We need a 100 W servo motor of the 200 V class, with a keyed shaft, holding brake, absolute encoder and short plug-ended leads. Our buyers are machine builders who order by the hundred, fit it straight from the carton and swap it whole if it fails, so the shaft must arrive clean and unmarked. It replaces motors on the common 38 mm square flange: four M3 screws on a 45 mm circle, put in from the motor's side, a 30 h7 pilot 3 mm high, and an 8 h6 shaft reaching 25 mm out with a 3 x 3 mm key and M3 in its end. Motors stand side by side at 42 mm pitch. Keep it within 135 mm behind the mounting face, 60 mm tall without cables, and 750 g.

It gives 0.32 N m all day at 3000 rpm, 0.95 N m in bursts, and turns at up to 6000 rpm, in 0 to 55 °C. The shaft takes 68.6 N sideways at mid-length and 58.8 N endways. With power off, the brake holds 0.294 N m with no more than 1.5 degrees of slack either way. It must still release hot, on a 24 V supply that sags by a tenth. Position is 23 bits a turn, and the turn count survives on a battery in the customer's cable. Some motors drive oil-filled gearheads, and coolant gets everywhere: IP65, apart from the shaft exit and the plugs.

We're planning 50,000 a year. We're a motor works; our lamination presses cut one sheet a stroke, about 400 a minute. Nobody on the line has time to match parts by hand, so one-off settings with a gauge are fine, but sorting or scraping isn't.

---

**What the shaft asks of a 38 mm square**

1. **Bearings far apart.** The 68.6 N acts 12.5 mm ahead of the mounting face. The bearings' middles lie 7.5 and 93 mm behind it, so the front one carries 68.6 × 105.5 / 85.5 = 85 N and the rear one 16 N. A 608 in front and a 696 behind suit that. The C45 shaft is thinnest near the front bearing at the 7.6 mm circlip groove: 68.6 × 16.5 / 43 mm³ = 26 MPa, before notch effects.

2. **Stator, brake and encoder in line.** They take 64.5 + 33.5 + 24 = 122 mm. Putting the encoder ahead of the brake loses: it would be shut in before it could be set, beside the lining's dust. The brake's yoke is hollow at the back, so the rear bearing reaches 3 mm into it.

**Torque from a 35 mm core**

3. **Direct drive.** The 40 mm stack has a 20.6 mm bore. Peak torque asks 0.95 / (2π × 0.0103² × 0.040) = 36 kPa of shear there, and rated torque 12 kPa. At an estimated 0.29 N m an ampere, rated current is 1.1 A rms. Warm, the motor generates 0.29 × 628 / √3 = 105 V at 6000 rpm, and a little more when cold, which leaves the drive room below its 200 V.

4. **Twelve separate teeth.** In a closed ring, a winding needle would need slot space that copper could fill. Separate teeth are wound from outside, with 56 turns of 0.315 mm wire each. The price is 12 × 80 × 50,000 = 48 million sheets a year, or 2,000 press hours at 400 a minute. Current density is high, 1.1 / 0.078 = 14 A/mm², so the frame is shrunk onto the core and the winding is potted.

5. **Two rotor rows.** Ten poles against twelve teeth cog every 6 degrees. Two sintered cores, offset by 3 degrees, set their cogging against each other. Magnets and glass wrap come to 20.0 mm diameter.

**Getting the rotor in and holding it endways**

6. **A separate bearing cap.** A pilot in one piece with the frame would mean loading the rotor from the rear, but the 22 mm bearing can't pass the 20.6 mm bore. The rotor therefore enters from the front, through a 20.3 mm shoulder. The cap carries pilot and oil seal and clamps the outer ring, staying 0.25 mm off the frame. A wave washer loads the rear bearing, which floats as the motor warms.

**A brake that holds without slack**

7. **Two friction faces.** Six springs give about 54 N. At 11 mm mean radius and a friction of 0.35, one face holds 0.21 N m, too little; two hold 0.42. The disc is squeezed between a fixed plate and the armature.

8. **Gap from ground parts.** The 5.5 mm spacers, less the 2.4 mm armature and 3 mm disc, leave 0.1 mm without shims. The coil's pull, hot and at 21.6 V, is estimated at 85 N across 0.13 mm.

9. **Slack from cut faces.** The disc slides on a 12 mm square hub with 0.03 mm a side, which is 0.03 / 4.5 = 0.38 degrees. The armature's notches add 0.05 / 14.1 = 0.20 degrees. Hub flats and notch flanks are milled, and the disc's square is broached.

**A quarter-millimetre optical gap at the end of a long chain**

10. **A sliding code wheel.** The errors of shaft, housings, sleeves and optical parts can add up to more than the 0.25 mm gap. The glass disc's brass hub therefore slides on the shaft, is set with a feeler, and is clamped by two screws. Steel sleeves carry the board, so plastic creep doesn't move the detector.

**Wires out, coolant kept out**

11. **All exits on one side**, for the 42 mm pitch. One power cover spans the joint between frame and brake housing, over the phase socket and brake pins. Stops squeeze its 1.5 mm gasket to 1.1 mm. A hexagonal ferrule between two forks takes pull, push and twist on the power cable. The encoder cable leaves a slope, forward over the power cover.

12. **Corners cut back** from 6 to 55 mm, so the customer's screws and key reach the flange. The rear lugs left standing take the M3 × 40 tie screws.

**How the pieces are made**

- Frame, bearing cap, brake housing: die-cast A380, with fits turned, and holes and the power gasket's seat milled. An extruded frame would lack the front wall and need its corners milled away.
- Laminations: M400-50A, stamped and interlocked in the die.
- Rotor cores, brake hub, yoke: pressed and sintered. Core and hub bores are sized; the yoke's pole faces are ground.
- Shaft: turned, milled, ground on its seats.
- Armature, brake plate: stamped DC01, ground on both faces. Dust shield: stamped and dished.
- Spacers: cold-headed, ends ground. Brake springs: coiled from spring steel. Friction disc: hot-pressed phenolic, faces ground.
- Insulators, bobbin, encoder carrier, covers, outlet plate: moulded PBT-GF30, with draft.
- Encoder hub: turned brass. Gaskets: die-cut hydrogenated nitrile, for the heat. Glands: moulded from the same.
- Bought: bearings, seal, washer, circlip, magnets, optical parts, screws, connectors. The two boards are FR4.

**Order of assembly**

1. Fit liners and insulators, wind the teeth, and join them with the connection board.
2. Shrink the frame on and pot the winding.
3. Build the rotor, insert it from the front, and screw on the cap.
4. Build the brake on a square mandrel, gauge its gap, and screw it into its housing with the rear bearing.
5. Release the brake electrically, slide the rear end over the hub, and tie it to the frame.
6. Fasten earth, plug in phases and brake, and close the power cover.
7. Fit the encoder, set its gap, calibrate against a master, and close its cover.
8. Press in the seal, add the key, and sleeve the shaft in film for shipping.

A failed motor is swapped whole; nothing inside is meant for field service.

**Check against the brief**

- Flange, pilot, shaft, key, screw access: met, with four holes on 45 mm, a pilot 30 h7 × 3 mm, and a shaft 8 h6 × 25 mm with 3 × 3 mm key and M3. The cut corners leave 2.9 mm round each hole's centre for a screw head's 2.75 mm.
- Short plug-ended leads: drawn, under 0.3 m long, with 4-, 2- and 9-way plugs.
- Size: met, at 122 mm long of 135 (132 with the longest core) and 51.5 mm tall of 60; 38.2 mm wide over the labels, for the 42 mm pitch.
- Mass: not shown yet. The estimate is about 680 g of 750; the longer core and the brake's circuit must keep within what weighing leaves.
- Torque and speed: to be tested.
- Rated torque up to 55 °C: missed. Losses are estimated at 36 W. On a 1.6 K/W mount full torque holds to 40 °C, and 80% of it at 55 °C. The encoder then nears 100 °C, and its socket is rated for 105 °C. Full torque at 55 °C allows losses of only (100 − 55) / 1.6 = 28 W. Before release the core must grow longer: 13 mm are free, but at about 7 g a millimetre the 70 g left allow only 10. The brake must also draw less power once it has pulled in, by a circuit in the motor, since the customer's relay only switches the 24 V; a heat run at 55 °C must then show that the two together suffice. The model still has the 40 mm core and lacks the brake's power reduction.
- Side load: even tripled by the groove's notch, the shaft's stress (item 1) is 78 MPa, against about 250 for C45 in bending fatigue; bearing life under side and end load together is to be tested. End load: to be tested; the front bearing's press fit is estimated to hold 177 N.
- Holding torque: to be tested. 54 × 0.25 × 2 × 0.011 = 0.297 N m, so friction mustn't fall below about 0.25.
- Brake slack: met, at 0.38 + 0.20 = 0.6 degrees, 0.95 at worst tolerances, of 1.5 allowed.
- Hot release: to be tested. Wear may open the gap to an estimated 0.19 mm before release fails.
- 23 bits and turn count: disc and detector are chosen for 23 bits; accuracy to be tested. The turn count has its magnet and battery wires, but its sensor and counter, like the controller and RS-485 driver, aren't in the model yet and must be added to the encoder board. Bearing play can close the optical gap by 0.16 mm, leaving 0.09.
- IP65: to be tested. The encoder cover has only two screws, and where it bows between them about 0.2 mm of squeeze remains; if it leaks, it needs stiffer walls or more screws.
- Oil: the seal's lip faces the gearhead; to be tested.
- No matching of parts: met; tolerances hold the brake gap at 0.07 to 0.13 mm, under the 0.19 mm release limit, and the optical gap is set once. 50,000 a year: to be proved on the line, since the teeth alone take 2,000 press hours without a stop, more than one press gives in a single shift. The press must therefore run two shifts, which the works has yet to confirm; that also covers the longer core's 2,000 × 50 / 40 = 2,500 hours at most.
- Clean shaft on arrival: film sleeve fitted; to be tested in transit.

design.py (build123d, millimetres) builds the pieces and their assembly, and ends with product, the parts list, where each made piece names the folder of its shop programs. Its other words: bodies: what moves as one, the first standing still; joins: how the copies of a body hold; joints: a tree, each at 0 in the pose drawn; after: joints that move first; stops: copies that meet at the end of a range; springs: their two ends; cables: drawn only; order: each copy with the way it comes from, and how far; show: about six seconds of the product at work; part_of: the larger machine; in_place: wound, tied or threaded where it sits; carries: the load of its use; yearly: how many are made in a year; spec: the ratings, loads, sizes and flows of such a product; drives: what moves each axis; tools: tool points with their payload; tolerances: datums, sizes and fits that matter, by piece. Part 1 of 3:

FILE: design.py
"""AC servo motor, 100 W, 200 V class: 38 mm flange, keyed shaft, oil seal, holding brake, absolute encoder, flying leads.

Round pieces are built along their own Z, which points to the rear of the motor; their Y points to the cable side.
Names that end in _Z are stations: millimetres behind the mounting face.
"""
from math import copysign, cos, isclose, radians, sin, tan

from build123d import *


# ---- Body and mounting face
SIDE, CORNER_R, EDGE = 38, 3, 0.3
HALF = SIDE / 2
FLANGE_T, LUG_Z, JOINT_Z, REAR_Z, END_Z = 6, 55, 64.5, 98, 122
MOUNT_PCD, MOUNT_D = 45, 3.4  # 38 mm servo flange: four M3 on 45, pilot 30 h7
PILOT_D, PILOT_H = 30, 3
TOP_FLAT, SIDE_FLAT, WAIST_R, RELIEF_ROOT = 13.6, 12.4, 19.4, (12.2, 13)
GROOVE_Y, GROOVE_W, GROOVE_DEPTH, GROOVE_Z = 9.5, 1.4, 0.5, (6, 62)
DRAFT, LEAD_IN, INNER_R = 1, 0.4, 0.5
M2_CLEAR, M3_CLEAR = 2.4, 3.4
PITCH = {2: 0.4, 2.5: 0.45, 3: 0.5}
DOWEL_D, DOWEL_L, DOWEL_R, DOWEL_ANGLE, DOWEL_DEPTH, DOWEL_PLAY = 2, 6, 19.8, 304, 3.5, 0.1  # clocks the brake housing on the frame

# ---- Front end
CAP_D, CAP_T, CAP_RECESS, SLIP = 36.4, 5, 0.1, 0.02
CAP_SCREW_R, CAP_SCREW_ANGLES, CAP_CBORE_D, CAP_SEAT_Z = 14, (90, 210, 330), 6, 3.3  # the heads stay behind the mounting face
SEAL_D, SEAL_W, CAP_BORE, CAP_RELIEF = 18, 5, 16, (19, 0.5)  # rotary shaft seal 8 x 18 x 5
FRONT_BEARING, REAR_BEARING = (8, 22, 7, 12.5), (6, 15, 5, 8.9)  # 608, 696: bore, outside, width, inner ring
BEARING_Z, CAP_POCKET_D, CAP_GAP = 4, 22.4, 0.25  # the cap stays off the frame and clamps the outer ring on its shoulder
SHOULDER_BORE, WALL_Z, WINDING_ROOM_D = 20.3, 12.2, 34
FRONT_SEAT_D = FRONT_BEARING[1] - 0.005  # the middle of K7, a light grip
WALL_POCKET_R, WALL_POCKET_W, WALL_POCKET_ARC, WALL_POCKET_DEPTH = 15, 4.4, 60, 5

# ---- Stator: 12 teeth, 56 turns of 0.315 wire on each, in star: 5 ohm a phase, 0.29 N m an ampere when warm, 112 V at 6000 rpm
TEETH, STATOR_D, BORE_D, STACK_Z, STACK_L, SHEET = 12, 35, 20.6, 16.7, 40, 0.5
SHRINK_FIT, TOOTH_W, SLOT_IN, SLOT_OUT, SLOT_MOUTH = 0.04, 2.8, 11.15, 15.5, 1.2
INTERLOCKS, INTERLOCK_D, INTERLOCK_H, TONGUE = ((12, 0), (14.2, 0)), 1, 0.25, (16.75, 0.9, 0.35)
PEG_R, PEG_D, PEG_L, PEG_GRIP, PEG_PLAY, STAKE_D, STAKE_H = 16.2, 1, 1.5, 0.06, 0.2, 1.7, 0.4
LINER_T, LINER_ROOM, LINER_LAP, LINER_CUFF = 0.13, 0.15, 2, 1.5  # the paper laps itself between the phases, and the insulators at both ends
SADDLE_H, SADDLE_R, CHEEK_T, CHEEK_H, CHEEK_W, INSULATOR_R = LINER_CUFF, 0.5, 0.8, (3, 4), (4.6, 7), 16.9
RING_D, RING_BORE, RING_T, RESIN_COVER = 33, 21.6, 1, 0.7
RING_Z = STACK_Z + STACK_L + CHEEK_H[1]
# All coils are wound alike. Each phase lists its teeth from its pin to the star point; the board feeds those with -1 from their finish.
WINDING = {"U": ((5, 1), (6, -1), (11, -1), (12, 1)), "V": ((3, -1), (4, 1), (9, 1), (10, -1)), "W": ((1, 1), (2, -1), (7, -1), (8, 1))}
PHASE_PITCH, PHASE_PIN_Y, PHASE_PIN_D, PHASE_HOLE_D = 3, 12.1, 0.8, 1
PHASE_PINS = [(k * PHASE_PITCH, PHASE_PIN_Y) for k in (-1, 0, 1)]  # U, V, W
HEADER, HEADER_Y, HEADER_MOUTH, PHASE_PLUG_H = (9.5, 4.4, 6), 13.2, (8, 3, 5), 6.5  # right-angle socket on the board, 3 mm pitch
HEADER_Z = RING_Z + RING_T + RESIN_COVER + HEADER[1] / 2
WINDOW_W, WINDOW_Z, WINDOW_R, WINDOW_DEPTH = 10.5, (61.6, 67.6), 1.5, 4  # its way up through frame and brake housing

# ---- Rotor: 10 poles in two rows
POLES, ROW_SKEW, CORE_D, CORE_BORE = 10, 3, 16.6, 10
CORE_PRESS, HUB_PRESS, BEARING_PRESS = 0.02, 0.015, 0.006  # the front bearing holds the shaft by its grip, and the circlip only backs it
ROW_L, RIB_W, RIB_H = STACK_L / 2, 0.5, 0.35
MAGNET_T, MAGNET_EDGE, MAGNET_ARC, WRAP_T = 1.6, 0.6, 32, 0.1

# ---- Shaft: 8 h6 with a 3 x 3 key to JIS B 1301 and M3 in its end
SHAFT_D, SHAFT_OUT, KEYWAY_L, KEYWAY_DEPTH, KEY_W, KEY_L, END_THREAD_L, TIP_CHAMFER = 8, 25, 14, 1.8, 3, 12.5, 6, 0.5
KEYWAY_W = KEY_W - 0.02  # the middle of P9
CLIP_D, CLIP_T, CLIP_GROOVE_W = 7.6, 0.8, 0.9  # DIN 471, 8 mm
COLLAR_D, NECK_D, HUB_SEAT_D, YOKE_NECK_D, STUB_D, STUB_PLAY, STUB_END_Z = 11.5, 9.4, 8, 7.2, 5, 0.01, 107
HUB_KEY_W, HUB_KEY_L, HUB_KEYWAY_DEPTHS = 2, 6, (1.2, 1)  # DIN 6885, in the shaft and in the brake hub

# ---- Brake: 54 N on two faces at 11 mm hold 0.42 N m at a friction of 0.35, and the rated 0.294 at 0.25. Backlash 0.6 degrees each way, 0.95 at most.
# The new gap is 0.07 to 0.13. At 130 C and 21.6 V the coil pulls 85 N across 0.13, and releases until wear has opened 0.19
YOKE_D, YOKE_BORE, YOKE_Z, YOKE_L, YOKE_PLAY = 32, 8.2, 74.5, 19, 0.2
COIL_IN_D, COIL_OUT_D, COIL_DEPTH, BOBBIN_T, BOBBIN_PLAY, COIL_TAPE = 16.4, 24.6, 12, 0.8, 0.1, 0.25
YOKE_RECESS_D, YOKE_RECESS_DEPTH, YOKE_BACK_D, YOKE_STEP_L, LEAD_SLOT = 20, 4.5, (29.2, 28.4), 4, (6.1, 2.2)
TONGUE_W, LUG, LUG_Y, BRAKE_PIN_D, BRAKE_PIN_L, BRAKE_PIN_DEPTH = 6, (6.4, 2.6, 3.2), 16.1, 1.3, 6.5, 2  # the bobbin's terminal lug, which also clocks the yoke in the housing
BRAKE_PIN_X, BRAKE_LEAD_PLUG, BRAKE_PLUG_DEPTH = (-1.5, 1.5), (6.2, 4.6, 4.5), 3.5
BRAKE_GAP, ARMATURE_T, DISC_T, PLATE_T = 0.1, 2.4, 3, 1.4
PLATE_D, ARMATURE_BORE, LINING_BORE, DISC_D, DISC_RELIEF, DISC_BOSS_D = 31.5, 8.5, 20, 24, 0.2, 18.8
POST_R, POST_ANGLES, YOKE_SCREW_R, YOKE_SCREW_ANGLES, YOKE_THREAD_L = 14.1, (30, 150, 270), 12.1, (90, 210, 330), 4.5
SPACER_D, SPACER_BORE, NOTCH_PLAY, NOTCH_ROOM = 3.2, 2.1, 0.05, 0.2
SPRINGS, SPRING_R, SPRING_D, SPRING_WIRE, SPRING_COILS, SPRING_FREE, POCKET_D, POCKET_DEPTH = 6, 6.15, 2.5, 0.4, 11, 10.6, 2.7, 7
HUB_SQUARE, HUB_CORNER_R, HUB_L, HUB_Z, HUB_PLAY, PUNCH_LAND, HUB_TURN = 12, 1.5, 7, 64.3, 0.06, 0.1, 45  # the keyway points to a corner
SPACER_L = BRAKE_GAP + ARMATURE_T + DISC_T
ARMATURE_Z = YOKE_Z - BRAKE_GAP - ARMATURE_T
DISC_Z = ARMATURE_Z - DISC_T
PLATE_Z = DISC_Z - PLATE_T

# ---- Brake housing
HOUSING_L, PAD_W, PAD_L, PAD_H = REAR_Z - JOINT_Z, 25, 10, 2.5
SPIGOT_L, BOSS_D, REAR_BEARING_Z, WASHER_GAP, REAR_HOLE_D, FLOOR_GAP = 1.5, 18.8, 90.5, 1.3, 10.5, 0.3
TIE_HOLE_D, TIE_L, YOKE_CBORE = 3.6, 40, (4.2, 2.3)
LUG_SLOT_W, LUG_SLOT_Z, EARTH_AT, LUG_T, LOCK_WASHER = LUG[0] + 0.2, 77.4, (-7, 70.3), 0.8, (6, 3.2, 0.4)
SHIELD_D, SHIELD_BORE, SHIELD_T, SHIELD_STEP, SHIELD_CONE = 19, 6.1, 0.4, 0.6, (4.6, 6.2)
REAR_WALL_Z = YOKE_Z + YOKE_L + FLOOR_GAP

# ---- Encoder
CARRIER_D, CARRIER_T, CARRIER_BORE, CARRIER_SPIGOT_L, MOULD_PLAY, PILOT_PLAY = 29.6, 1.5, 7.5, 1, 0.2, 0.06
BOARD_D, BOARD_T, BOARD_POST_R, BOARD_POST_ANGLES, BOARD_POST_D, POST_FOOT_D = CARRIER_D, 1.2, 12.8, (15, 165, 270), 5, 6
SLEEVE_D, SLEEVE_BORE, SLEEVE_L, SLEEVE_FLANGE = 3.2, 2.2, 11, (5, 0.4)  # steel sleeves take the screws' load off the plastic
BOARD_PEG_ANGLES, CARRIER_PEG_ANGLE, LOCATOR_D, PILLAR_W = (33, 252), 305, 1.4, 2.4
TRACK_R, LED_D, LED_H, LED_RISE, LED_WALL, LED_LEAD_D = 8, 4.7, 4.5, 1, 1, 0.45  # TO-46 can with a lens
CODE_HUB_Z, CODE_HUB_D, CODE_SEAT_D, SET_SCREW_D, SET_SCREW_Z, SET_SCREW_ANGLES = 100.4, 10, 7, 2.5, 102.9, (210, 330)
CODE_DISC_D, CODE_DISC_BORE, CODE_DISC_T, RING_MAGNET_D, RING_MAGNET_T = 20, 7.3, 0.8, 9, 1.2  # the bore leaves room to centre the tracks
DETECTOR, GRATING_T, OPTIC_GAP = (4, 4, 1.4), 0.5, 0.25  # set by sliding the hub, 0.5 either way; thrust closes it by 0.16 at most, heat opens it by 0.06
BOARD_Z = REAR_Z + SLEEVE_L
CODE_DISC_Z = BOARD_Z - DETECTOR[2] - GRATING_T - OPTIC_GAP - CODE_DISC_T
LED_PADS, LED_HOLE_D, BOARD_HOLE_D = ((-1.27, 13.4), (1.27, 13.4)), 0.7, 2.2
SOCKET_Y, SOCKET, SOCKET_MOUTH, SOCKET_WAYS, LEAD_PLUG_H = 9, (9, 3, 4.7), (8, 2.1, 4), 7, 5  # Molex Pico-Clasp, 1 mm pitch

# ---- Covers
WALL, GASKET_T, GASKET_GAP, STOP_D = 1.6, 1.1, 0.8, 4  # the gasket is that of the outlet's well
LID_GASKET_T, LID_GAP = 1.5, 1.1  # under both covers: the squeeze takes up their bow, and bridges the joint of frame and brake housing, whose milled tops meet within 0.1
LID_Z, LID_L, LID_H, LID_W, LID_TOP_W, LID_SKIRT = 44, 42.5, 12.4, 27, 20, 2
LID_TAPER_Y, LID_TAIL_W, LID_SLOPE_Y, LID_TAIL_H, LID_DRAFT = 21.5, 20, 16, 5.2, 3
LID_SCREWS, LID_SEAT_H, TAIL_POCKET_D, SIDE_POCKET_W, SIDE_POCKET_X = ((-11, 11.5), (11, 11.5), (0, 38.7)), 4.5, 4.8, 7, 9.8
POWER_D, POWER_H, GLAND_W, GLAND_FLANGE = 7, 4.9, 9, (12, 2.4)
SIGNAL_D, WIRE_D, BRAKE_WIRE_D, SIGNAL_WIRE_D = 5.5, 1.6, 1.4, 0.8
WING_Y, WING_END_Z, BLOCK_W, RELIEF_R, RIM_Y = 11.5, 119.6, 23.4, 3.5, 22
GABLE_Z, GABLE_ANGLE, GABLE_L, EAVES_Y, CEILING_Y = 102.5, 27, 15, 24.6, 19.8
COVER_SCREWS, COVER_BOSS_D = ((-16, 8.5), (16, -8.5)), 5.6
OUTLET_W, OUTLET_T, OUTLET_S, OUTLET_SCREW, OUTLET_HOLE_D = 22.6, 2.1, 7, (8.7, 8.2), 7.4
WELL, WELL_S, WELL_LAND = (10.8, 9.8), 7.5, 1.15  # opening under the outlet plate, its place up the slope, the gland's land round it
PILOT_HOLE, GABLE_RECESS = (1.8, 5), (18.8, 21.6, 117)  # recess: width, floor, front wall
GLAND_GRIP, FERRULE, POWER_FERRULE = 0.3, (7.8, 2.5), (9, 3.5)  # what seals and holds the cables
GLAND_NECK_L, FORK_T, FORK_W = WALL + 0.4, 1.3, 14
FORK_Y = GLAND_NECK_L + GLAND_FLANGE[1]
ANCHOR_L = 2 * FORK_T + POWER_FERRULE[1] + PILOT_PLAY
COVER_Z = REAR_Z + LID_GAP
LABEL_Z, LABEL = 18.5, (33, 13, 0.1)
NAMEPLATE_Z, NAMEPLATE = 12, (45, 16, 0.1)

# ---- Plugs: Mini-Universal MATE-N-LOK kind, 4.2 mm pitch
PLUG_PITCH, PLUG_BODY_L, SILO_L, SILO_D, PIN_D, CRIMP_D = 4.2, 14, 9.7, 3.5, 1.4, 2.2

# ---- Packing of the shaft
WRAP_FILM, WRAP_L, BAND_D, BAND_Z = 0.15, 21.5, 11.5, (-19, -10)

MIN_Z = (Align.CENTER, Align.CENTER, Align.MIN)
MAX_Z = (Align.CENTER, Align.CENTER, Align.MAX)


def polar(r, angle):
    return r * cos(radians(angle)), r * sin(radians(angle))


def circle_of(r, angles):
    return [polar(r, a) for a in angles]


CORNERS = circle_of(MOUNT_PCD / 2, (45, 135, 225, 315))
CAP_SCREWS = circle_of(CAP_SCREW_R, CAP_SCREW_ANGLES)
POSTS = circle_of(POST_R, POST_ANGLES)
YOKE_SCREWS = circle_of(YOKE_SCREW_R, YOKE_SCREW_ANGLES)
BOARD_POSTS = circle_of(BOARD_POST_R, BOARD_POST_ANGLES)
BOARD_PEGS, CARRIER_PEG = circle_of(BOARD_POST_R, BOARD_PEG_ANGLES), polar(BOARD_POST_R, CARRIER_PEG_ANGLE)
DOWEL_AT = polar(DOWEL_R, DOWEL_ANGLE)
SPRING_SEATS = circle_of(SPRING_R, range(0, 360, 360 // SPRINGS))
TOOTH_ANGLES = range(0, 360, 360 // TEETH)
HALF_SLOT = 180 / TEETH


def outline(points, plane=Plane.XY):
    """A sketch of straight lines; a third number rounds that corner."""
    corners = [p[:2] for p in points]
    area = sum(a[0] * b[1] - a[1] * b[0] for a, b in zip(corners, [*corners[1:], corners[0]]))
    with BuildSketch(plane) as sketch:
        Polygon(*(corners if area > 0 else corners[::-1]), align=None)
        for x, y, radius in (p for p in points if len(p) == 3):
            fillet(sketch.vertices().sort_by_distance((x, y))[0], radius)
    return sketch.sketch


def half_section(points):
    """A sketch of (radius, z) points, to revolve about Z."""
    return outline(points, Plane.XZ)


def both_sides(points):
    return [*points, *[(-x, y) for x, y in reversed(points)]]


def creases(solid, hollow=False):
    """The solid's sharp outside edges, or its sharp inside corners."""
    found, rims = [], [(face, face.edges()) for face in solid.faces()]
    for edge in solid.edges():
        normals = [face.normal_at(edge @ 0.5) for face, rim in rims if any(edge.is_same(other) for other in rim)]
        if len(normals) == 2 and normals[0].dot(normals[1]) < 0.9 and solid.is_inside(edge @ 0.5 + (normals[0] - normals[1]).normalized() * 0.05) == hollow:
            found.append(edge)
    return ShapeList(found)


def rounded_room(room):
    """A cover's room, with the corners above its rim rounded."""
    return room.fillet(INNER_R, [edge for edge in creases(room) if edge.bounding_box().max.Z > 0])


def make_ring(outer_d, inner_d, length):
    with BuildPart() as ring:
        with BuildSketch():
            Circle(outer_d / 2)
            Circle(inner_d / 2, mode=Mode.SUBTRACT)
        extrude(amount=length)
    return ring.part


# ======================================================================== housings
def corner_reliefs():
    """What is missing between flange and lugs, so that the mounting screws can be reached."""
    with BuildPart() as relief:
        with BuildSketch() as section:
            Polygon(RELIEF_ROOT, (HALF - 0.5, SIDE_FLAT), (HALF, SIDE_FLAT - 0.4), (HALF + 1, SIDE_FLAT - 0.4), (HALF + 1, HALF + 1),
                    (TOP_FLAT - 0.4, HALF + 1), (TOP_FLAT - 0.4, HALF), (TOP_FLAT, HALF - 0.5), align=None)
            Circle(WAIST_R, mode=Mode.SUBTRACT)
            fillet(section.vertices().filter_by(lambda v: abs(Vector(v.X, v.Y).length - WAIST_R) < 0.01), 1)
        extrude(amount=JOINT_Z)
        lean = tan(radians(DRAFT))
        ends = outline([(0, FLANGE_T + HALF * lean), (SIDE, FLANGE_T - HALF * lean), (SIDE, LUG_Z + HALF * lean), (0, LUG_Z - HALF * lean)], Plane.XZ)
        extrude(ends, SIDE, both=True, mode=Mode.INTERSECT)
        mirror(about=Plane.XZ)
        mirror(about=Plane.YZ)
    return relief.part


def frame_body(front=0, rear=0):
    """The frame's outside, with so much more at its ends."""
    with BuildPart() as body:
        with BuildSketch(Plane.XY.offset(-front)):
            RectangleRounded(SIDE, SIDE, CORNER_R)
        extrude(amount=JOINT_Z + front + rear)
        add(corner_reliefs(), mode=Mode.SUBTRACT)
        for way in (1, -1):
            with BuildSketch(Plane((way * HALF, 0, sum(GROOVE_Z) / 2), (0, 0, 1), (-way, 0, 0))):
                with Locations((0, GROOVE_Y), (0, -GROOVE_Y)):
                    SlotOverall(GROOVE_Z[1] - GROOVE_Z[0], GROOVE_W)
            extrude(amount=GROOVE_DEPTH, taper=20, mode=Mode.SUBTRACT)
        for angle in CAP_SCREW_ANGLES:  # the front wall is cored out between its screws
            path = Edge.make_circle(WALL_POCKET_R, Plane.XY, angle + 60 - WALL_POCKET_ARC / 2, angle + 60 + WALL_POCKET_ARC / 2)
            with BuildSketch(Plane.XY.offset(CAP_T - 1)):
                SlotArc(path, WALL_POCKET_W)
            pocket = extrude(amount=WALL_POCKET_DEPTH + 1, taper=5, mode=Mode.PRIVATE)
            add(pocket.fillet(0.8, pocket.edges().group_by(Axis.Z)[-1]), mode=Mode.SUBTRACT)
    return body.part


SHOULDER_Z, CAP_FLOOR_Z = BEARING_Z + FRONT_BEARING[2], CAP_T + CAP_GAP
FRAME_FRONT_BORE = [(CAP_D / 2 + 0.2, 0), (CAP_D / 2, 0.2), (CAP_D / 2, CAP_FLOOR_Z), (FRONT_SEAT_D / 2 + LEAD_IN, CAP_FLOOR_Z),
                    (FRONT_SEAT_D / 2, CAP_FLOOR_Z + LEAD_IN), (FRONT_SEAT_D / 2, SHOULDER_Z), (SHOULDER_BORE / 2, SHOULDER_Z)]
FRAME_REAR_BORE = [(SHOULDER_BORE / 2, WALL_Z), (WINDING_ROOM_D / 2, WALL_Z), (WINDING_ROOM_D / 2, STACK_Z), (STATOR_D / 2, STACK_Z),
                   (STATOR_D / 2, JOINT_Z - LEAD_IN), (STATOR_D / 2 + LEAD_IN, JOINT_Z)]
LID_THREAD_L = 4


def top_notch(width, end, face):
    """A notch through the cable side, from the joint face at z = face to z = end."""
    with BuildPart() as notch:
        with BuildSketch(Plane((0, HALF, face), (1, 0, 0), (0, -1, 0))):
            RectangleRounded(width, 2 * abs(end - face), WINDOW_R)
        extrude(amount=WINDOW_DEPTH)
    return notch.part


def make_frame():
    with BuildPart() as frame:
        add(frame_body())
        chamfer(frame.faces().sort_by(Axis.Z)[0].outer_wire().edges(), EDGE)
        revolve(half_section([(0, 0), *FRAME_FRONT_BORE, *FRAME_REAR_BORE, (0, JOINT_Z)]), Axis.Z, mode=Mode.SUBTRACT)
        with Locations(*CORNERS):
            Cylinder(MOUNT_D / 2, FLANGE_T + 1, align=MIN_Z, mode=Mode.SUBTRACT)
        with Locations(*[(x, y, LUG_Z - 1) for x, y in CORNERS]):  # M3 through the lugs
            Cylinder(3 / 2, JOINT_Z - LUG_Z + 1, align=MIN_Z, mode=Mode.SUBTRACT)
        with Locations(*CAP_SCREWS):  # M3 through the front wall
            Cylinder(3 / 2, WALL_Z + 1, align=MIN_Z, mode=Mode.SUBTRACT)
        with Locations(*[Location((x, HALF, LID_Z + y), (-90, 0, 0)) for x, y in LID_SCREWS[:2]]):  # M2 for the power cover
            Cylinder(2 / 2, LID_THREAD_L, align=MAX_Z, mode=Mode.SUBTRACT)
        with Locations((*DOWEL_AT, JOINT_Z)):
            Cylinder(DOWEL_D / 2, DOWEL_DEPTH + 0.5, align=MAX_Z, mode=Mode.SUBTRACT)
        add(top_notch(WINDOW_W, WINDOW_Z[0], JOINT_Z), mode=Mode.SUBTRACT)  # clocks the stator by its socket
    return frame.part


CAP_OUTSIDE = [(PILOT_D / 2 - EDGE, -PILOT_H), (PILOT_D / 2, EDGE - PILOT_H), (PILOT_D / 2, CAP_RECESS), ((CAP_D - SLIP) / 2 - 0.2, CAP_RECESS),
               ((CAP_D - SLIP) / 2, CAP_RECESS + 0.2), ((CAP_D - SLIP) / 2, CAP_T - LEAD_IN), ((CAP_D - SLIP) / 2 - LEAD_IN, CAP_T)]
CAP_INSIDE = [(CAP_POCKET_D / 2, CAP_T), (CAP_POCKET_D / 2, BEARING_Z), (CAP_RELIEF[0] / 2, BEARING_Z), (CAP_RELIEF[0] / 2, BEARING_Z - CAP_RELIEF[1]),
              (CAP_BORE / 2, BEARING_Z - CAP_RELIEF[1]), (CAP_BORE / 2, SEAL_W - PILOT_H),
              (SEAL_D / 2, SEAL_W - PILOT_H), (SEAL_D / 2, EDGE - PILOT_H), (SEAL_D / 2 + EDGE, -PILOT_H)]


def make_bearing_cap():
    with BuildPart() as cap:
        revolve(half_section(CAP_OUTSIDE + CAP_INSIDE), Axis.Z)
        with Locations(*[(x, y, CAP_SEAT_Z) for x, y in CAP_SCREWS]):
            Cylinder(CAP_CBORE_D / 2, CAP_SEAT_Z + PILOT_H, align=MAX_Z, mode=Mode.SUBTRACT)
            Cylinder(M3_CLEAR / 2, CAP_T, align=MIN_Z, mode=Mode.SUBTRACT)
    return cap.part


def housing_body(front=0, rear=0):
    """The brake housing's outside from its joint face, with so much more at its ends."""
    with BuildPart() as body:
        with BuildSketch(Plane.XY.offset(-front)):
            RectangleRounded(SIDE, SIDE, CORNER_R)
        extrude(amount=HOUSING_L + front + rear)
        lean = PAD_H * tan(radians(5))
        with BuildSketch(Plane.XY.offset(HOUSING_L + rear)):  # pad under the encoder cover's gable
            with Locations((0, HALF)):
                Trapezoid(PAD_W, PAD_H, 85, align=(Align.CENTER, Align.MIN))
        pad = extrude(amount=-PAD_L - rear, mode=Mode.PRIVATE)
        add(split(pad, Plane((0, HALF, HOUSING_L - PAD_L), z_dir=(0, -lean, PAD_H)), mode=Mode.PRIVATE))
        fillet(creases(body.part, hollow=True), INNER_R)
    return body.part


HOUSING_BORE_R, HOUSING_FLOOR = (YOKE_D + YOKE_PLAY) / 2, REAR_WALL_Z - JOINT_Z
SEAT_MOUTH = REAR_BEARING_Z - JOINT_Z
SEAT_FLOOR = SEAT_MOUTH + REAR_BEARING[2] + WASHER_GAP
SPIGOT = [((STATOR_D - SLIP) / 2, 0), ((STATOR_D - SLIP) / 2, EDGE - SPIGOT_L), ((STATOR_D - SLIP) / 2 - EDGE, -SPIGOT_L)]
BORE_END = YOKE_Z + YOKE_L - YOKE_STEP_L - JOINT_Z  # the yoke seats on this turned shoulder, clear of the cast floor
HOUSING_BORE = [(HOUSING_BORE_R + EDGE, -SPIGOT_L), (HOUSING_BORE_R, EDGE - SPIGOT_L), (HOUSING_BORE_R, BORE_END), (YOKE_BACK_D[0] / 2 + 0.5, BORE_END)]
HOUSING_WELL = [(YOKE_BACK_D[1] / 2 + 0.7, HOUSING_FLOOR, 0.5), (BOSS_D / 2, HOUSING_FLOOR, 0.5), (BOSS_D / 2 - EDGE, SEAT_MOUTH)]
HOUSING_SEAT = [(REAR_BEARING[1] / 2 + EDGE, SEAT_MOUTH), (REAR_BEARING[1] / 2, SEAT_MOUTH + EDGE), (REAR_BEARING[1] / 2, SEAT_FLOOR), (REAR_HOLE_D / 2, SEAT_FLOOR), (REAR_HOLE_D / 2, HOUSING_L)]
COVER_THREAD_L, LOCATOR_HOLE = 5.5, (1.6, 2)


def make_brake_housing():
    with BuildPart() as housing:
        add(housing_body())
        revolve(half_section([(0, 0), *SPIGOT, (0, -SPIGOT_L)]), Axis.Z)
        revolve(half_section([(0, -SPIGOT_L), *HOUSING_BORE, *HOUSING_WELL, *HOUSING_SEAT, (0, HOUSING_L)]), Axis.Z, mode=Mode.SUBTRACT)
        with Locations(*CORNERS):
            Cylinder(TIE_HOLE_D / 2, HOUSING_L, align=MIN_Z, mode=Mode.SUBTRACT)
        with Locations(*[(x, y, HOUSING_L) for x, y in YOKE_SCREWS]):
            Cylinder(YOKE_CBORE[0] / 2, YOKE_CBORE[1], align=MAX_Z, mode=Mode.SUBTRACT)
            Cylinder(M2_CLEAR / 2, HOUSING_L - HOUSING_FLOOR, align=MAX_Z, mode=Mode.SUBTRACT)
        with Locations(*[(x, y, HOUSING_L) for x, y in BOARD_POSTS]):  # M2 for the encoder
            Cylinder(2 / 2, HOUSING_L - HOUSING_FLOOR, align=MAX_Z, mode=Mode.SUBTRACT)
        with Locations(*[(x, y, HOUSING_L) for x, y in COVER_SCREWS]):  # M2 for its cover
            Cylinder(2 / 2, COVER_THREAD_L, align=MAX_Z, mode=Mode.SUBTRACT)
        with Locations((*CARRIER_PEG, HOUSING_L)):
            Cylinder(LOCATOR_HOLE[0] / 2, LOCATOR_HOLE[1], align=MAX_Z, mode=Mode.SUBTRACT)
        with Locations(DOWEL_AT):
            Cylinder((DOWEL_D + DOWEL_PLAY) / 2, DOWEL_DEPTH, align=MIN_Z, mode=Mode.SUBTRACT)
        for width, end in ((WINDOW_W, WINDOW_Z[1]), (LUG_SLOT_W, LUG_SLOT_Z)):  # ways of the stator's socket and the brake's lug
            add(top_notch(width, end - JOINT_Z, -SPIGOT_L - WINDOW_R), mode=Mode.SUBTRACT)
        with Locations(Location((0, HALF, LID_Z + LID_SCREWS[2][1] - JOINT_Z), (-90, 0, 0))):  # M2 for the power cover
            Cylinder(2 / 2, 4, align=MAX_Z, mode=Mode.SUBTRACT)
        with Locations(Location((EARTH_AT[0], HALF, EARTH_AT[1] - JOINT_Z), (-90, 0, 0))):  # M3 for the earth wire
            Cylinder(3 / 2, 6, align=MAX_Z, mode=Mode.SUBTRACT)
    return housing.part


# ======================================================================== stator
def turned_by(point, angle):
    (x, y), (c, s) = point, polar(1, angle)
    return x * c - y * s, x * s + y * c


def slot_side(x, back):
    """The point at x that lies so far back from the middle of the slot."""
    return x, x * tan(radians(HALF_SLOT)) - back / cos(radians(HALF_SLOT))


def tooth_side():
    """One side of the tooth that lies along X: shoe, flank, yoke."""
    return [slot_side(SLOT_IN, SLOT_MOUTH / 2), (SLOT_IN, TOOTH_W / 2), (SLOT_OUT, TOOTH_W / 2), slot_side(SLOT_OUT, 0)]


def tooth_section():
    """One tooth of the split core; a tongue and a groove join its yoke to its neighbours'."""
    r, width, height = TONGUE
    joint = [(r - width / 2, 0), (r, height), (r + width / 2, 0), (HALF, 0)]
    flank = [turned_by((BORE_D / 2 - 1, -SLOT_MOUTH / 2), HALF_SLOT), *tooth_side()]
    with BuildSketch() as section:
        add(outline([*flank, *[turned_by(p, HALF_SLOT) for p in joint], *[turned_by(p, -HALF_SLOT) for p in reversed(joint)], *[(x, -y) for x, y in reversed(flank)]]))
        Circle((STATOR_D + SHRINK_FIT) / 2, mode=Mode.INTERSECT)
        Circle(BORE_D / 2, mode=Mode.SUBTRACT)
    return section.sketch


def make_stator_lamination():
    with BuildPart() as lamination:
        extrude(tooth_section(), SHEET)
        with Locations((PEG_R, 0)):
            Cylinder(PEG_D / 2, SHEET, align=MIN_Z, mode=Mode.SUBTRACT)
        with Locations(*INTERLOCKS):  # half-sheared: each peg wedges in the next sheet's pit
            Cylinder(INTERLOCK_D / 2, SHEET + INTERLOCK_H, align=MIN_Z)
            Cylinder(INTERLOCK_D / 2, INTERLOCK_H, align=MIN_Z, mode=Mode.SUBTRACT)
    return lamination.part


def make_slot_liner():
    """Lines shoe, flank and yoke. After winding, its two flaps are folded over the coil, one on the other."""
    def course(inset):
        inner, outer, flank, middle = SLOT_IN + inset, SLOT_OUT - inset, TOOTH_W / 2 + inset, (SLOT_IN + SLOT_OUT) / 2
        over = (LINER_ROOM - LINER_T) / 2 + inset
        under = over + LINER_ROOM
        return [slot_side(middle + LINER_LAP / 2, under), slot_side(inner, under), (inner, flank), (outer, flank), slot_side(outer, over), slot_side(middle - LINER_LAP / 2, over)]

    with BuildPart() as liner:
        extrude(Pos(0, 0, -LINER_CUFF) * outline(course(0) + course(LINER_T)[::-1]), STACK_L + 2 * LINER_CUFF)
    return liner.part


COIL_IN, COIL_OUT, COIL_BORE_W = SLOT_IN + LINER_ROOM, SLOT_OUT - LINER_ROOM, TOOTH_W + 2 * LINER_ROOM


def tooth_insulator():
    """Sits on the end of the tooth along X and is flush with its slots, so that the liners run on along saddle and cheeks."""
    with BuildPart() as insulator:
        with BuildSketch(Plane.YZ.offset(SLOT_IN - CHEEK_T / 2)) as saddle:
            Rectangle(TOOTH_W, SADDLE_H, align=(Align.CENTER, Align.MIN))
            fillet(saddle.vertices().group_by(Axis.Y)[-1], SADDLE_R)
        extrude(amount=SLOT_OUT - SLOT_IN + CHEEK_T)
        with Locations((SLOT_IN - CHEEK_T / 2, 0)):
            Box(CHEEK_T, CHEEK_W[0], CHEEK_H[0], align=MIN_Z)
        with BuildSketch():
            Circle(INSULATOR_R)
            with Locations((SLOT_OUT, 0)):
                Rectangle(HALF, CHEEK_W[1], align=(Align.MIN, Align.CENTER), mode=Mode.INTERSECT)
        extrude(amount=CHEEK_H[1], taper=0.6)
        with Locations((PEG_R, 0)):
            Cylinder((PEG_D + PEG_GRIP) / 2, PEG_L, align=MAX_Z)
    return insulator.part


def make_tooth_insulator():
    """The front insulator: two pips in the first sheet's pits keep it from swivelling on its peg."""
    with BuildPart() as insulator:
        add(tooth_insulator())
        with Locations(*INTERLOCKS):
            Cylinder((INTERLOCK_D - PILOT_PLAY) / 2, INTERLOCK_H - 0.05, align=MAX_Z)
    return insulator.part


def make_pegged_insulator(staked=True):
    """The rear insulator, clocked by the last sheet's interlocks, with a stud that is heat-staked over the connection board."""
    with BuildPart() as insulator:
        add(tooth_insulator())
        with Locations(*INTERLOCKS):
            Cylinder((INTERLOCK_D + PILOT_PLAY) / 2, INTERLOCK_H + 0.1, align=MIN_Z, mode=Mode.SUBTRACT)
        with Locations((PEG_R, 0, CHEEK_H[1])):
            Cylinder(PEG_D / 2, RING_T + (0 if staked else STAKE_H * (STAKE_D / PEG_D) ** 2), align=MIN_Z)
        if staked:
            with Locations((PEG_R, 0, CHEEK_H[1] + RING_T)):
                Cylinder(STAKE_D / 2, STAKE_H, align=MIN_Z)
    return insulator.part


def coil_body():
    with BuildPart() as body:
        for x in (COIL_IN, COIL_OUT):
            build = slot_side(x, 2 * LINER_ROOM)[1] - COIL_BORE_W / 2
            with BuildSketch(Plane.YZ.offset(x)):
                with Locations((0, STACK_L / 2)):
                    RectangleRounded(COIL_BORE_W + 2 * build, STACK_L + 2 * (SADDLE_H + build), SADDLE_R + build)
        loft(ruled=True)
    return body.part


def make_stator_coil():
    # The turns as one solid, without the two ends that rise to the connection board
    with BuildPart() as coil:
        add(coil_body())
        with Locations((0, 0, STACK_L / 2)):
            Box(SIDE, COIL_BORE_W, STACK_L + 2 * SADDLE_H, mode=Mode.SUBTRACT)
    return coil.part


def ring_outline():
    with BuildSketch() as ring:
        Circle(RING_D / 2)
        Circle(RING_BORE / 2, mode=Mode.SUBTRACT)
        with PolarLocations(PEG_R, TEETH):
            Circle((PEG_D + PEG_PLAY) / 2, mode=Mode.SUBTRACT)
    return ring.sketch


def make_connection_board():
    with BuildPart() as board:
        extrude(ring_outline(), RING_T)
        with Locations(*PHASE_PINS):
            Cylinder(PHASE_HOLE_D / 2, RING_T, align=MIN_Z, mode=Mode.SUBTRACT)
    return board.part


def keyed_nose(mouth, grip=0):
    """A plug's nose with two corners cut away: it goes in one way only."""
    with BuildSketch() as nose:
        Rectangle(mouth[0] + grip, mouth[1] + grip)
        with Locations((mouth[0] / 2, mouth[1] / 2), (-mouth[0] / 2, mouth[1] / 2)):
            Rectangle(0.8, 1.2, mode=Mode.SUBTRACT)
    return nose.sketch


def make_stator_socket():
    """Stands on two feet on the connection board, clear of the resin; its mouth looks to the cable side."""
    middle = RESIN_COVER + HEADER[1] / 2
    with BuildPart() as socket:
        with Locations((0, HEADER_Y + HEADER[2] / 2, middle)):
            Box(HEADER[0], HEADER[2], HEADER[1])
        with Locations(*[(way * (HEADER[0] - 1) / 2, HEADER_Y + 0.5) for way in (-1, 1)]):
            Box(1, 1, RESIN_COVER, align=MIN_Z)
        with Locations(*[(x, y, -RING_T - 0.3) for x, y in PHASE_PINS]):
            Cylinder(PHASE_PIN_D / 2, RING_T + 0.3 + middle, align=MIN_Z)
        with Locations(*[(x, y - PHASE_PIN_D / 2 - 0.05, middle) for x, y in PHASE_PINS]):
            Box(PHASE_PIN_D + 0.1, HEADER_Y - PHASE_PIN_Y + PHASE_PIN_D, PHASE_PIN_D, align=(Align.CENTER, Align.MIN, Align.CENTER))
        extrude(Pos(0, HEADER_Y + HEADER[2], middle) * Rot(-90, 0, 0) * keyed_nose(HEADER_MOUTH), -HEADER_MOUTH[2], mode=Mode.SUBTRACT)
    return socket.part


def make_stator_lead_plug():
    with BuildPart() as plug:
        extrude(keyed_nose(HEADER_MOUTH, PEG_GRIP), HEADER_MOUTH[2])
        with Locations((0, 0, HEADER_MOUTH[2])):
            Box(HEADER[0], HEADER[1], PHASE_PLUG_H - HEADER_MOUTH[2], align=MIN_Z)
        with Locations(*[(x, 0, PHASE_PLUG_H) for x, _ in PHASE_PINS]):
            Cylinder(WIRE_D / 2 + 0.05, HEADER_MOUTH[2], align=MAX_Z, mode=Mode.SUBTRACT)
    return plug.part


def make_potting():
    """Resin round both winding heads and the liners' cuffs, joined through the mouths of the slots. It covers the connection board and the socket's pins."""
    # Vacuum also draws it between the turns and into the laps of the liners, where it is too thin to draw
    board = RING_Z - STACK_Z
    with BuildPart() as resin:
        for z0, z1, d in ((WALL_Z - STACK_Z, 0, WINDING_ROOM_D), (STACK_L, board + RING_T + RESIN_COVER, STATOR_D)):
            with Locations((0, 0, z0)):
                add(make_ring(d, BORE_D, z1 - z0))
        with BuildSketch():
            with PolarLocations((BORE_D / 2 + COIL_IN) / 2 + 0.05, TEETH, HALF_SLOT):
                Rectangle(COIL_IN - BORE_D / 2, SLOT_MOUTH - 0.1)
        extrude(amount=STACK_L)
        with BuildSketch(Plane.XY.offset(-LINER_CUFF)):
            RegularPolygon(SLOT_OUT, TEETH, major_radius=False, rotation=HALF_SLOT)
            RegularPolygon(SLOT_IN, TEETH, major_radius=False, rotation=HALF_SLOT, mode=Mode.SUBTRACT)
        extrude(amount=STACK_L + 2 * LINER_CUFF, mode=Mode.SUBTRACT)
        for buried in (coil_body(), Rot(180, 0, 0) * tooth_insulator(), Pos(0, 0, STACK_L) * make_pegged_insulator()):
            with PolarLocations(0, TEETH):
                add(buried, mode=Mode.SUBTRACT)
        with Locations((0, 0, board)):
            add(make_ring(RING_D, RING_BORE, RING_T), mode=Mode.SUBTRACT)
        with Locations((0, 0, board + RING_T)):
            add(make_stator_socket(), mode=Mode.SUBTRACT)
    return resin.part


# ======================================================================== rotor
SHIELD_Z, HUB_KEY_Z = REAR_BEARING_Z - SHIELD_T, HUB_Z + HUB_L / 2
# diameter, the station where it ends, and its lead-in there
SHAFT_STEPS = [(SHAFT_D, BEARING_Z, 0), (FRONT_BEARING[0] + BEARING_PRESS, SHOULDER_Z, 0), (COLLAR_D, STACK_Z, 0),
               (CORE_BORE + CORE_PRESS, STACK_Z + STACK_L + 0.5, EDGE + CORE_PRESS / 2), (NECK_D, HUB_Z, 0),
               (HUB_SEAT_D + HUB_PRESS, HUB_Z + HUB_L + 0.5, (HUB_SEAT_D + HUB_PRESS - YOKE_NECK_D) / 2), (YOKE_NECK_D, SHIELD_Z, 0),
               (REAR_BEARING[0], REAR_BEARING_Z + REAR_BEARING[2] + 0.5, (REAR_BEARING[0] - STUB_D + STUB_PLAY) / 2), (STUB_D - STUB_PLAY, STUB_END_Z, EDGE)]


def shaft_profile():
    """(radius, z) from the tip to the rear end."""
    points, start = [(SHAFT_D / 2 - TIP_CHAMFER, -SHAFT_OUT)], TIP_CHAMFER - SHAFT_OUT
    for d, end, lead in SHAFT_STEPS:
        if not isclose(points[-1][0], d / 2):
            points.append((d / 2, start))
        points.append((d / 2, end - lead))
        if lead:
            points.append((d / 2 - lead, end))
        start = end
    return points


def make_shaft():
    with BuildPart() as shaft:
        revolve(half_section([(0, -SHAFT_OUT), *shaft_profile(), (0, STUB_END_Z)]), Axis.Z)
        with Locations((0, 0, BEARING_Z - CLIP_GROOVE_W)):
            add(make_ring(SHAFT_D + 1, CLIP_D, CLIP_GROOVE_W), mode=Mode.SUBTRACT)
        with BuildSketch(Plane((0, SHAFT_D / 2 - KEYWAY_DEPTH, -SHAFT_OUT), (0, 0, 1), (0, 1, 0))):
            SlotOverall(2 * KEYWAY_L, KEYWAY_W)
        extrude(amount=KEY_W, mode=Mode.SUBTRACT)
        with Locations((0, 0, -SHAFT_OUT)):
            Cylinder(3 / 2, END_THREAD_L + 1.5, align=MIN_Z, mode=Mode.SUBTRACT)
        with Locations((0, HUB_SEAT_D / 2 - HUB_KEYWAY_DEPTHS[0], HUB_KEY_Z)):
            add(make_hub_key(), mode=Mode.SUBTRACT)
    return shaft.part


def make_hub_key():
    """Two round ends; Y is its height."""
    with BuildPart() as key:
        with BuildSketch(Plane((0, 0, 0), (0, 0, 1), (0, 1, 0))):
            SlotOverall(HUB_KEY_L, HUB_KEY_W)
        extrude(amount=HUB_KEY_W)
    return key.part


def make_key():
    """One round end, at the origin; Y is its height."""
    with BuildPart() as key:
        with BuildSketch(Plane((0, 0, 0), (0, 0, -1), (0, 1, 0))):
            with Locations((KEY_W / 2, 0)):
                Circle(KEY_W / 2)
                Rectangle(KEY_L - KEY_W / 2, KEY_W, align=(Align.MIN, Align.CENTER))
        extrude(amount=KEY_W)
    return key.part


def rotor_core_section():
    with BuildSketch() as section:
        Circle(CORE_D / 2)
        with PolarLocations(CORE_D / 2, POLES, 180 / POLES):  # ribs that space the magnets
            Rectangle(2 * RIB_H, RIB_W)
    return section.sketch


def make_rotor_core():
    with BuildPart() as core:
        extrude(rotor_core_section(), ROW_L)
        Cylinder(CORE_BORE / 2, ROW_L, align=MIN_Z, mode=Mode.SUBTRACT)
    return core.part


def make_rotor_magnet():
    r, half = CORE_D / 2, MAGNET_ARC / 2
    with BuildPart() as magnet:
        with BuildSketch():
            with BuildLine():
                ThreePointArc(polar(r, -half), (r, 0), polar(r, half))
                Line(polar(r, half), polar(r + MAGNET_EDGE, half))
                ThreePointArc(polar(r + MAGNET_EDGE, half), (r + MAGNET_T, 0), polar(r + MAGNET_EDGE, -half))
                Line(polar(r + MAGNET_EDGE, -half), polar(r, -half))
            make_face()
        extrude(amount=ROW_L - 0.2)
    return magnet.part


def shield_faces(r_in, r_out):
    """Front and rear face of the dish, from the inside outward."""
    (r0, r1), step, t = SHIELD_CONE, SHIELD_STEP, SHIELD_T
    return [(r_in, 0), (r0 - 0.1, 0), (r1 - 0.1, -step), (r_out, -step)], [(r_in, t), (r0, t), (r1, t - step), (r_out, t - step)]


def make_dust_shield():
    front, rear = shield_faces(SHIELD_BORE / 2, SHIELD_D / 2)
    with BuildPart() as shield:
        revolve(half_section(front + rear[::-1]), Axis.Z)
    return shield.part


# ======================================================================== brake
YOKE_SECTION = [(YOKE_BORE / 2, 0), (COIL_IN_D / 2, 0), (COIL_IN_D / 2, COIL_DEPTH), (COIL_OUT_D / 2, COIL_DEPTH), (COIL_OUT_D / 2, 0), (YOKE_D / 2, 0),
                (YOKE_D / 2, YOKE_L - YOKE_STEP_L), (YOKE_BACK_D[0] / 2, YOKE_L - YOKE_STEP_L), (YOKE_BACK_D[1] / 2, YOKE_L),
                (YOKE_RECESS_D / 2, YOKE_L), (YOKE_RECESS_D / 2, YOKE_L - YOKE_RECESS_DEPTH), (YOKE_BORE / 2, YOKE_L - YOKE_RECESS_DEPTH)]


def make_brake_yoke():
    with BuildPart() as yoke:
        revolve(half_section(YOKE_SECTION), Axis.Z)
        with Locations(*SPRING_SEATS):
            Cylinder(POCKET_D / 2, POCKET_DEPTH, align=MIN_Z, mode=Mode.SUBTRACT)
        with Locations(*POSTS):
            Cylinder(2 / 2, YOKE_THREAD_L + 1, align=MIN_Z, mode=Mode.SUBTRACT)
        with Locations(*[(x, y, YOKE_L) for x, y in YOKE_SCREWS]):
            Cylinder(2 / 2, YOKE_THREAD_L + 1, align=MAX_Z, mode=Mode.SUBTRACT)
        with Locations((0, POST_R)):  # holds the bobbin's tongue
            Box(LEAD_SLOT[0], 6, LEAD_SLOT[1], align=MIN_Z, mode=Mode.SUBTRACT)
    return yoke.part


BOBBIN_IN, BOBBIN_OUT, BOBBIN_L = COIL_IN_D / 2 + BOBBIN_PLAY, COIL_OUT_D / 2 - BOBBIN_PLAY, COIL_DEPTH - 0.3
BOBBIN_Z, LUG_TOP, LUG_MIDDLE = YOKE_Z + COIL_DEPTH - BOBBIN_L, LUG_Y + LUG[1], BOBBIN_T - LUG[2] / 2
FLANGE_ROOT = BOBBIN_T + 0.05
LUG_PINS = [Location((x, LUG_TOP - BRAKE_PIN_DEPTH, LUG_MIDDLE), (-90, 0, 0)) for x in BRAKE_PIN_X]


def make_brake_bobbin():
    """A tongue on the front flange carries the terminal lug outside the armature, where it is clear of the wire during winding."""
    r, t = BOBBIN_IN + BOBBIN_T, FLANGE_ROOT
    with BuildPart() as bobbin:
        revolve(half_section([(BOBBIN_IN, 0), (BOBBIN_OUT, 0), (BOBBIN_OUT, BOBBIN_T), (r, t, BOBBIN_T / 2), (r, BOBBIN_L - t, BOBBIN_T / 2), (BOBBIN_OUT, BOBBIN_L - BOBBIN_T),
                              (BOBBIN_OUT, BOBBIN_L), (BOBBIN_IN - 0.08, BOBBIN_L)]), Axis.Z)
        with Locations((0, LUG_Y)):
            Box(TONGUE_W, LUG_Y - BOBBIN_OUT + 1, BOBBIN_T, align=(Align.CENTER, Align.MAX, Align.MIN))
        with Locations((0, LUG_Y + LUG[1] / 2, LUG_MIDDLE)):
            Box(*LUG)
        with Locations(*LUG_PINS):  # moulded in
            add(make_pin(BRAKE_PIN_D, BRAKE_PIN_L), mode=Mode.SUBTRACT)
    return bobbin.part


def make_brake_coil():
    inner, outer, length = BOBBIN_IN + BOBBIN_T, COIL_OUT_D / 2 - COIL_TAPE, BOBBIN_L - 2 * FLANGE_ROOT
    with BuildPart() as coil:
        revolve(half_section([(inner, 0, BOBBIN_T / 2), (outer, 0), (outer, length), (inner, length, BOBBIN_T / 2)]), Axis.Z)
    return coil.part


def make_pin(d, length):
    with BuildPart() as pin:
        Cylinder(d / 2, length, align=MIN_Z)
        chamfer(pin.edges().filter_by(GeomType.CIRCLE), d / 10)
    return pin.part


def make_brake_lead_plug():
    """Goes down over the lug's two pins, whose tips lie at z = 0; the wires leave toward +Y."""
    with BuildPart() as plug:
        with Locations((0, 0, -BRAKE_PLUG_DEPTH)):
            Box(*BRAKE_LEAD_PLUG, align=MIN_Z)
        with Locations(*[(x, 0) for x in BRAKE_PIN_X]):
            Cylinder((BRAKE_PIN_D - 0.01) / 2, BRAKE_PLUG_DEPTH, align=MAX_Z, mode=Mode.SUBTRACT)
        with Locations(*[Location((x, BRAKE_LEAD_PLUG[1] / 2, 0), (-90, 0, 0)) for x in BRAKE_PIN_X]):
            Cylinder(BRAKE_WIRE_D / 2 + 0.05, 1.4, align=MAX_Z, mode=Mode.SUBTRACT)
    return plug.part


def notched_plate(bore, notch, notch_r, thickness):
    with BuildPart() as plate:
        with BuildSketch():
            Circle(PLATE_D / 2)
            Circle(bore / 2, mode=Mode.SUBTRACT)
            with PolarLocations(notch_r + 2, len(POSTS), POST_ANGLES[0]):
                SlotCenterToCenter(4, notch, mode=Mode.SUBTRACT)
        extrude(amount=thickness)
    return plate.part


NOTCH_W, NOTCH_R = SPACER_D + 2 * NOTCH_PLAY, POST_R - NOTCH_ROOM


def make_brake_armature():
    """The spacers touch only the flanks of three radial notches, so that it can't bind on them."""
    return notched_plate(ARMATURE_BORE, NOTCH_W, NOTCH_R, ARMATURE_T)


def make_brake_plate():
    return notched_plate(LINING_BORE, 2.2, POST_R, PLATE_T)


def make_brake_spacer():
    return make_ring(SPACER_D, SPACER_BORE, SPACER_L)


def make_brake_spring():
    return make_ring(SPRING_D, SPRING_D - 2 * SPRING_WIRE, POCKET_DEPTH + BRAKE_GAP)


def square(side):
    with BuildSketch() as section:
        RectangleRounded(side, side, HUB_CORNER_R + (side - HUB_SQUARE) / 2)
    return section.sketch

def lead_in(side, z, size):
    """The funnel that narrows from z to a square of that side at z + size."""
    with BuildPart() as funnel:
        loft([Pos(0, 0, z) * square(side + 2 * abs(size)), Pos(0, 0, z + size) * square(side)], ruled=True)
    return funnel.part


def make_friction_disc():
    """Only the rim rubs. A boss reaches forward through the plate and meets the hub with a lead-in."""
    with BuildPart() as disc:
        revolve(half_section([(0, -PLATE_T), (DISC_BOSS_D / 2, -PLATE_T), (DISC_BOSS_D / 2, 0), (DISC_D / 2, 0), (DISC_D / 2, DISC_T), (LINING_BORE / 2, DISC_T),
                              (LINING_BORE / 2 - DISC_RELIEF, DISC_T - DISC_RELIEF), (0, DISC_T - DISC_RELIEF)]), Axis.Z)
        extrude(square(HUB_SQUARE + HUB_PLAY), DISC_T, both=True, mode=Mode.SUBTRACT)
        add(lead_in(HUB_SQUARE + HUB_PLAY, -PLATE_T, LEAD_IN), mode=Mode.SUBTRACT)
    return disc.part


def hub_bore(d):
    with BuildSketch() as bore:
        Circle(d / 2)
        with PolarLocations(HUB_SEAT_D / 2, 1, HUB_TURN):
            RectangleRounded(2 * HUB_KEYWAY_DEPTHS[1], HUB_KEY_W + SLIP, 0.15)
    return bore.sketch


def make_brake_hub():
    with BuildPart() as hub:
        extrude(square(HUB_SQUARE), HUB_L - LEAD_IN)
        add(lead_in(HUB_SQUARE - 2 * (LEAD_IN + PUNCH_LAND), HUB_L - LEAD_IN, LEAD_IN))
        extrude(hub_bore(HUB_SEAT_D), HUB_L, mode=Mode.SUBTRACT)
    return hub.part


# ======================================================================== encoder
CODE_HUB_L, CODE_SHOULDER = CODE_DISC_Z + CODE_DISC_T + RING_MAGNET_T - CODE_HUB_Z, CODE_DISC_Z - CODE_HUB_Z
CODE_HUB_OUTSIDE = [(CODE_HUB_D / 2, 0), (CODE_HUB_D / 2, CODE_SHOULDER), (CODE_SEAT_D / 2, CODE_SHOULDER), (CODE_SEAT_D / 2, CODE_HUB_L - EDGE), (CODE_SEAT_D / 2 - EDGE, CODE_HUB_L)]
SET_SCREWS = [Rot(0, 0, angle) * Pos(CODE_HUB_D / 2, 0, SET_SCREW_Z - CODE_HUB_Z) * Rot(0, 90, 0) for angle in SET_SCREW_ANGLES]


def make_encoder_hub():
    """Slides on the shaft's end, where two set screws hold it."""
    with BuildPart() as hub:
        revolve(half_section([*CODE_HUB_OUTSIDE, (STUB_D / 2, CODE_HUB_L), (STUB_D / 2, 0)]), Axis.Z)
        with Locations(*SET_SCREWS):
            Cylinder(SET_SCREW_D / 2, CODE_HUB_D / 2 - 1, align=MAX_Z, mode=Mode.SUBTRACT)
    return hub.part


POST_H, LED_Z = SLEEVE_L, CARRIER_T + LED_RISE


def carrier_outline(room=0):
    with BuildSketch() as plate:
        Circle(CARRIER_D / 2 + room)
        with Locations(*BOARD_POSTS):
            Circle(POST_FOOT_D / 2 + room)
    return plate.sketch


def sleeve_hole(length):
    """Guides the sleeve at its top, and opens toward z = 0 for draft."""
    with BuildPart() as hole:
        Cone((SLEEVE_D + MOULD_PLAY) / 2 + length * tan(radians(0.55)), (SLEEVE_D + MOULD_PLAY) / 2, length, align=MIN_Z)
    return hole.part


def make_encoder_carrier():
    """A spigot and a peg place it on the housing, two pegs place the board on it; the board bears on the sleeves in its posts."""
    lead_y = LED_PADS[0][1] + LED_LEAD_D / 2
    with BuildPart() as carrier:
        Cylinder(CARRIER_D / 2 + 2, CARRIER_T, align=MIN_Z)
        with Locations(*BOARD_POSTS):
            Cone(BOARD_POST_D / 2 + 0.12, BOARD_POST_D / 2, POST_H, align=MIN_Z)
        for peg, post in zip(BOARD_PEGS, BOARD_POSTS[::2]):
            with BuildSketch():
                SlotCenterPoint((Vector(peg) + Vector(post)) / 2, peg, PILLAR_W)
            extrude(amount=POST_H, taper=0.6)
        fillet([edge for edge in creases(carrier.part, hollow=True) if edge.bounding_box().max.Z < CARRIER_T + 0.01], INNER_R)
        extrude(carrier_outline(), POST_H, mode=Mode.INTERSECT)
        with BuildSketch(Plane.XY.offset(CARRIER_T)):  # two cheeks round the LED
            with Locations((0, TRACK_R)):
                Circle(LED_D / 2 + LED_WALL)
                Circle((LED_D + PILOT_PLAY) / 2, mode=Mode.SUBTRACT)
                Rectangle(2 * LED_D, 3, mode=Mode.INTERSECT)
        extrude(amount=LED_RISE + 2)
        with BuildSketch(Plane.XY.offset(CARRIER_T)):  # the rib that it sits on, which parts its leads
            with Locations((0, lead_y + 0.5)):
                Rectangle(1.2, lead_y - TRACK_R + 2, align=(Align.CENTER, Align.MAX))
        extrude(amount=LED_RISE)
        with BuildSketch():  # the wall that guides the leads up to the board
            with Locations((0, lead_y)):
                Rectangle(LED_D, 1, align=(Align.CENTER, Align.MIN))
        extrude(amount=LED_Z + LED_H, taper=0.6)
        Cylinder((REAR_HOLE_D - PILOT_PLAY) / 2, CARRIER_SPIGOT_L, align=MAX_Z)
        with Locations(CARRIER_PEG):
            Cylinder(LOCATOR_D / 2, LOCATOR_D, align=MAX_Z)
        with Locations(*[(x, y, POST_H) for x, y in BOARD_PEGS]):
            Cylinder(LOCATOR_D / 2, BOARD_T + 0.4, align=MIN_Z)
        tips = carrier.edges().group_by(Axis.Z)
        chamfer(tips[0] + tips[-1] + carrier.edges().filter_by_position(Axis.Z, -CARRIER_SPIGOT_L - 0.01, 0.01 - CARRIER_SPIGOT_L), EDGE)
        with Locations(*BOARD_POSTS):
            add(sleeve_hole(POST_H), mode=Mode.SUBTRACT)
        Cylinder(CARRIER_BORE / 2, 4 * CARRIER_T, mode=Mode.SUBTRACT)
    return carrier.part


def make_cover_sleeve():
    with BuildPart() as sleeve:
        add(make_ring(SLEEVE_D, SLEEVE_BORE, WING_END_Z - REAR_Z))
        with Locations((0, 0, WING_END_Z - REAR_Z)):
            add(make_ring(SLEEVE_FLANGE[0], SLEEVE_BORE, SLEEVE_FLANGE[1]))
    return sleeve.part


BOARD_PEG_HOLE_D = LOCATOR_D + 0.1


def make_encoder_board():
    with BuildPart() as board:
        with BuildSketch():
            Circle(BOARD_D / 2)
            for places, d in ((BOARD_POSTS, BOARD_HOLE_D), (BOARD_PEGS, BOARD_PEG_HOLE_D), (LED_PADS, LED_HOLE_D)):
                with Locations(*places):
                    Circle(d / 2, mode=Mode.SUBTRACT)
        extrude(amount=BOARD_T)
    return board.part


def make_encoder_led():
    """Its leads are formed to run outward over the carrier, and up through the board."""
    low, top = -0.7, BOARD_Z + BOARD_T + 0.6 - REAR_Z - LED_Z
    with BuildPart() as led:
        Cylinder(LED_D / 2, LED_H, align=MIN_Z)
        fillet(led.edges().sort_by(Axis.Z)[-1], 1.5)
        for x, y in LED_PADS:
            with BuildLine() as path:
                FilletPolyline((x, 0, 0.5), (x, 0, low), (x, y - TRACK_R, low), (x, y - TRACK_R, top), radius=0.5)
            with BuildSketch(Plane.XY.offset(0.5)):
                with Locations((x, 0)):
                    Circle(LED_LEAD_D / 2)
            sweep(path=path.wire())
    return led.part


def make_encoder_socket():
    with BuildPart() as socket:
        Box(*SOCKET, align=MIN_Z)
        extrude(Pos(0, 0, SOCKET[2]) * keyed_nose(SOCKET_MOUTH), -SOCKET_MOUTH[2], mode=Mode.SUBTRACT)
    return socket.part


def make_lead_plug():
    with BuildPart() as plug:
        extrude(keyed_nose(SOCKET_MOUTH, PEG_GRIP), SOCKET_MOUTH[2])
        with Locations((0, 0, SOCKET_MOUTH[2])):
            Box(SOCKET[0], SOCKET[1], LEAD_PLUG_H - SOCKET_MOUTH[2], align=MIN_Z)
        with Locations((0, 0, LEAD_PLUG_H)), GridLocations(1, 0, SOCKET_WAYS, 1):
            Cylinder(0.85 / 2, SOCKET_MOUTH[2], align=MAX_Z, mode=Mode.SUBTRACT)
    return plug.part


def make_block(x, y, z):
    with BuildPart() as block:
        Box(x, y, z, align=MIN_Z)
    return block.part
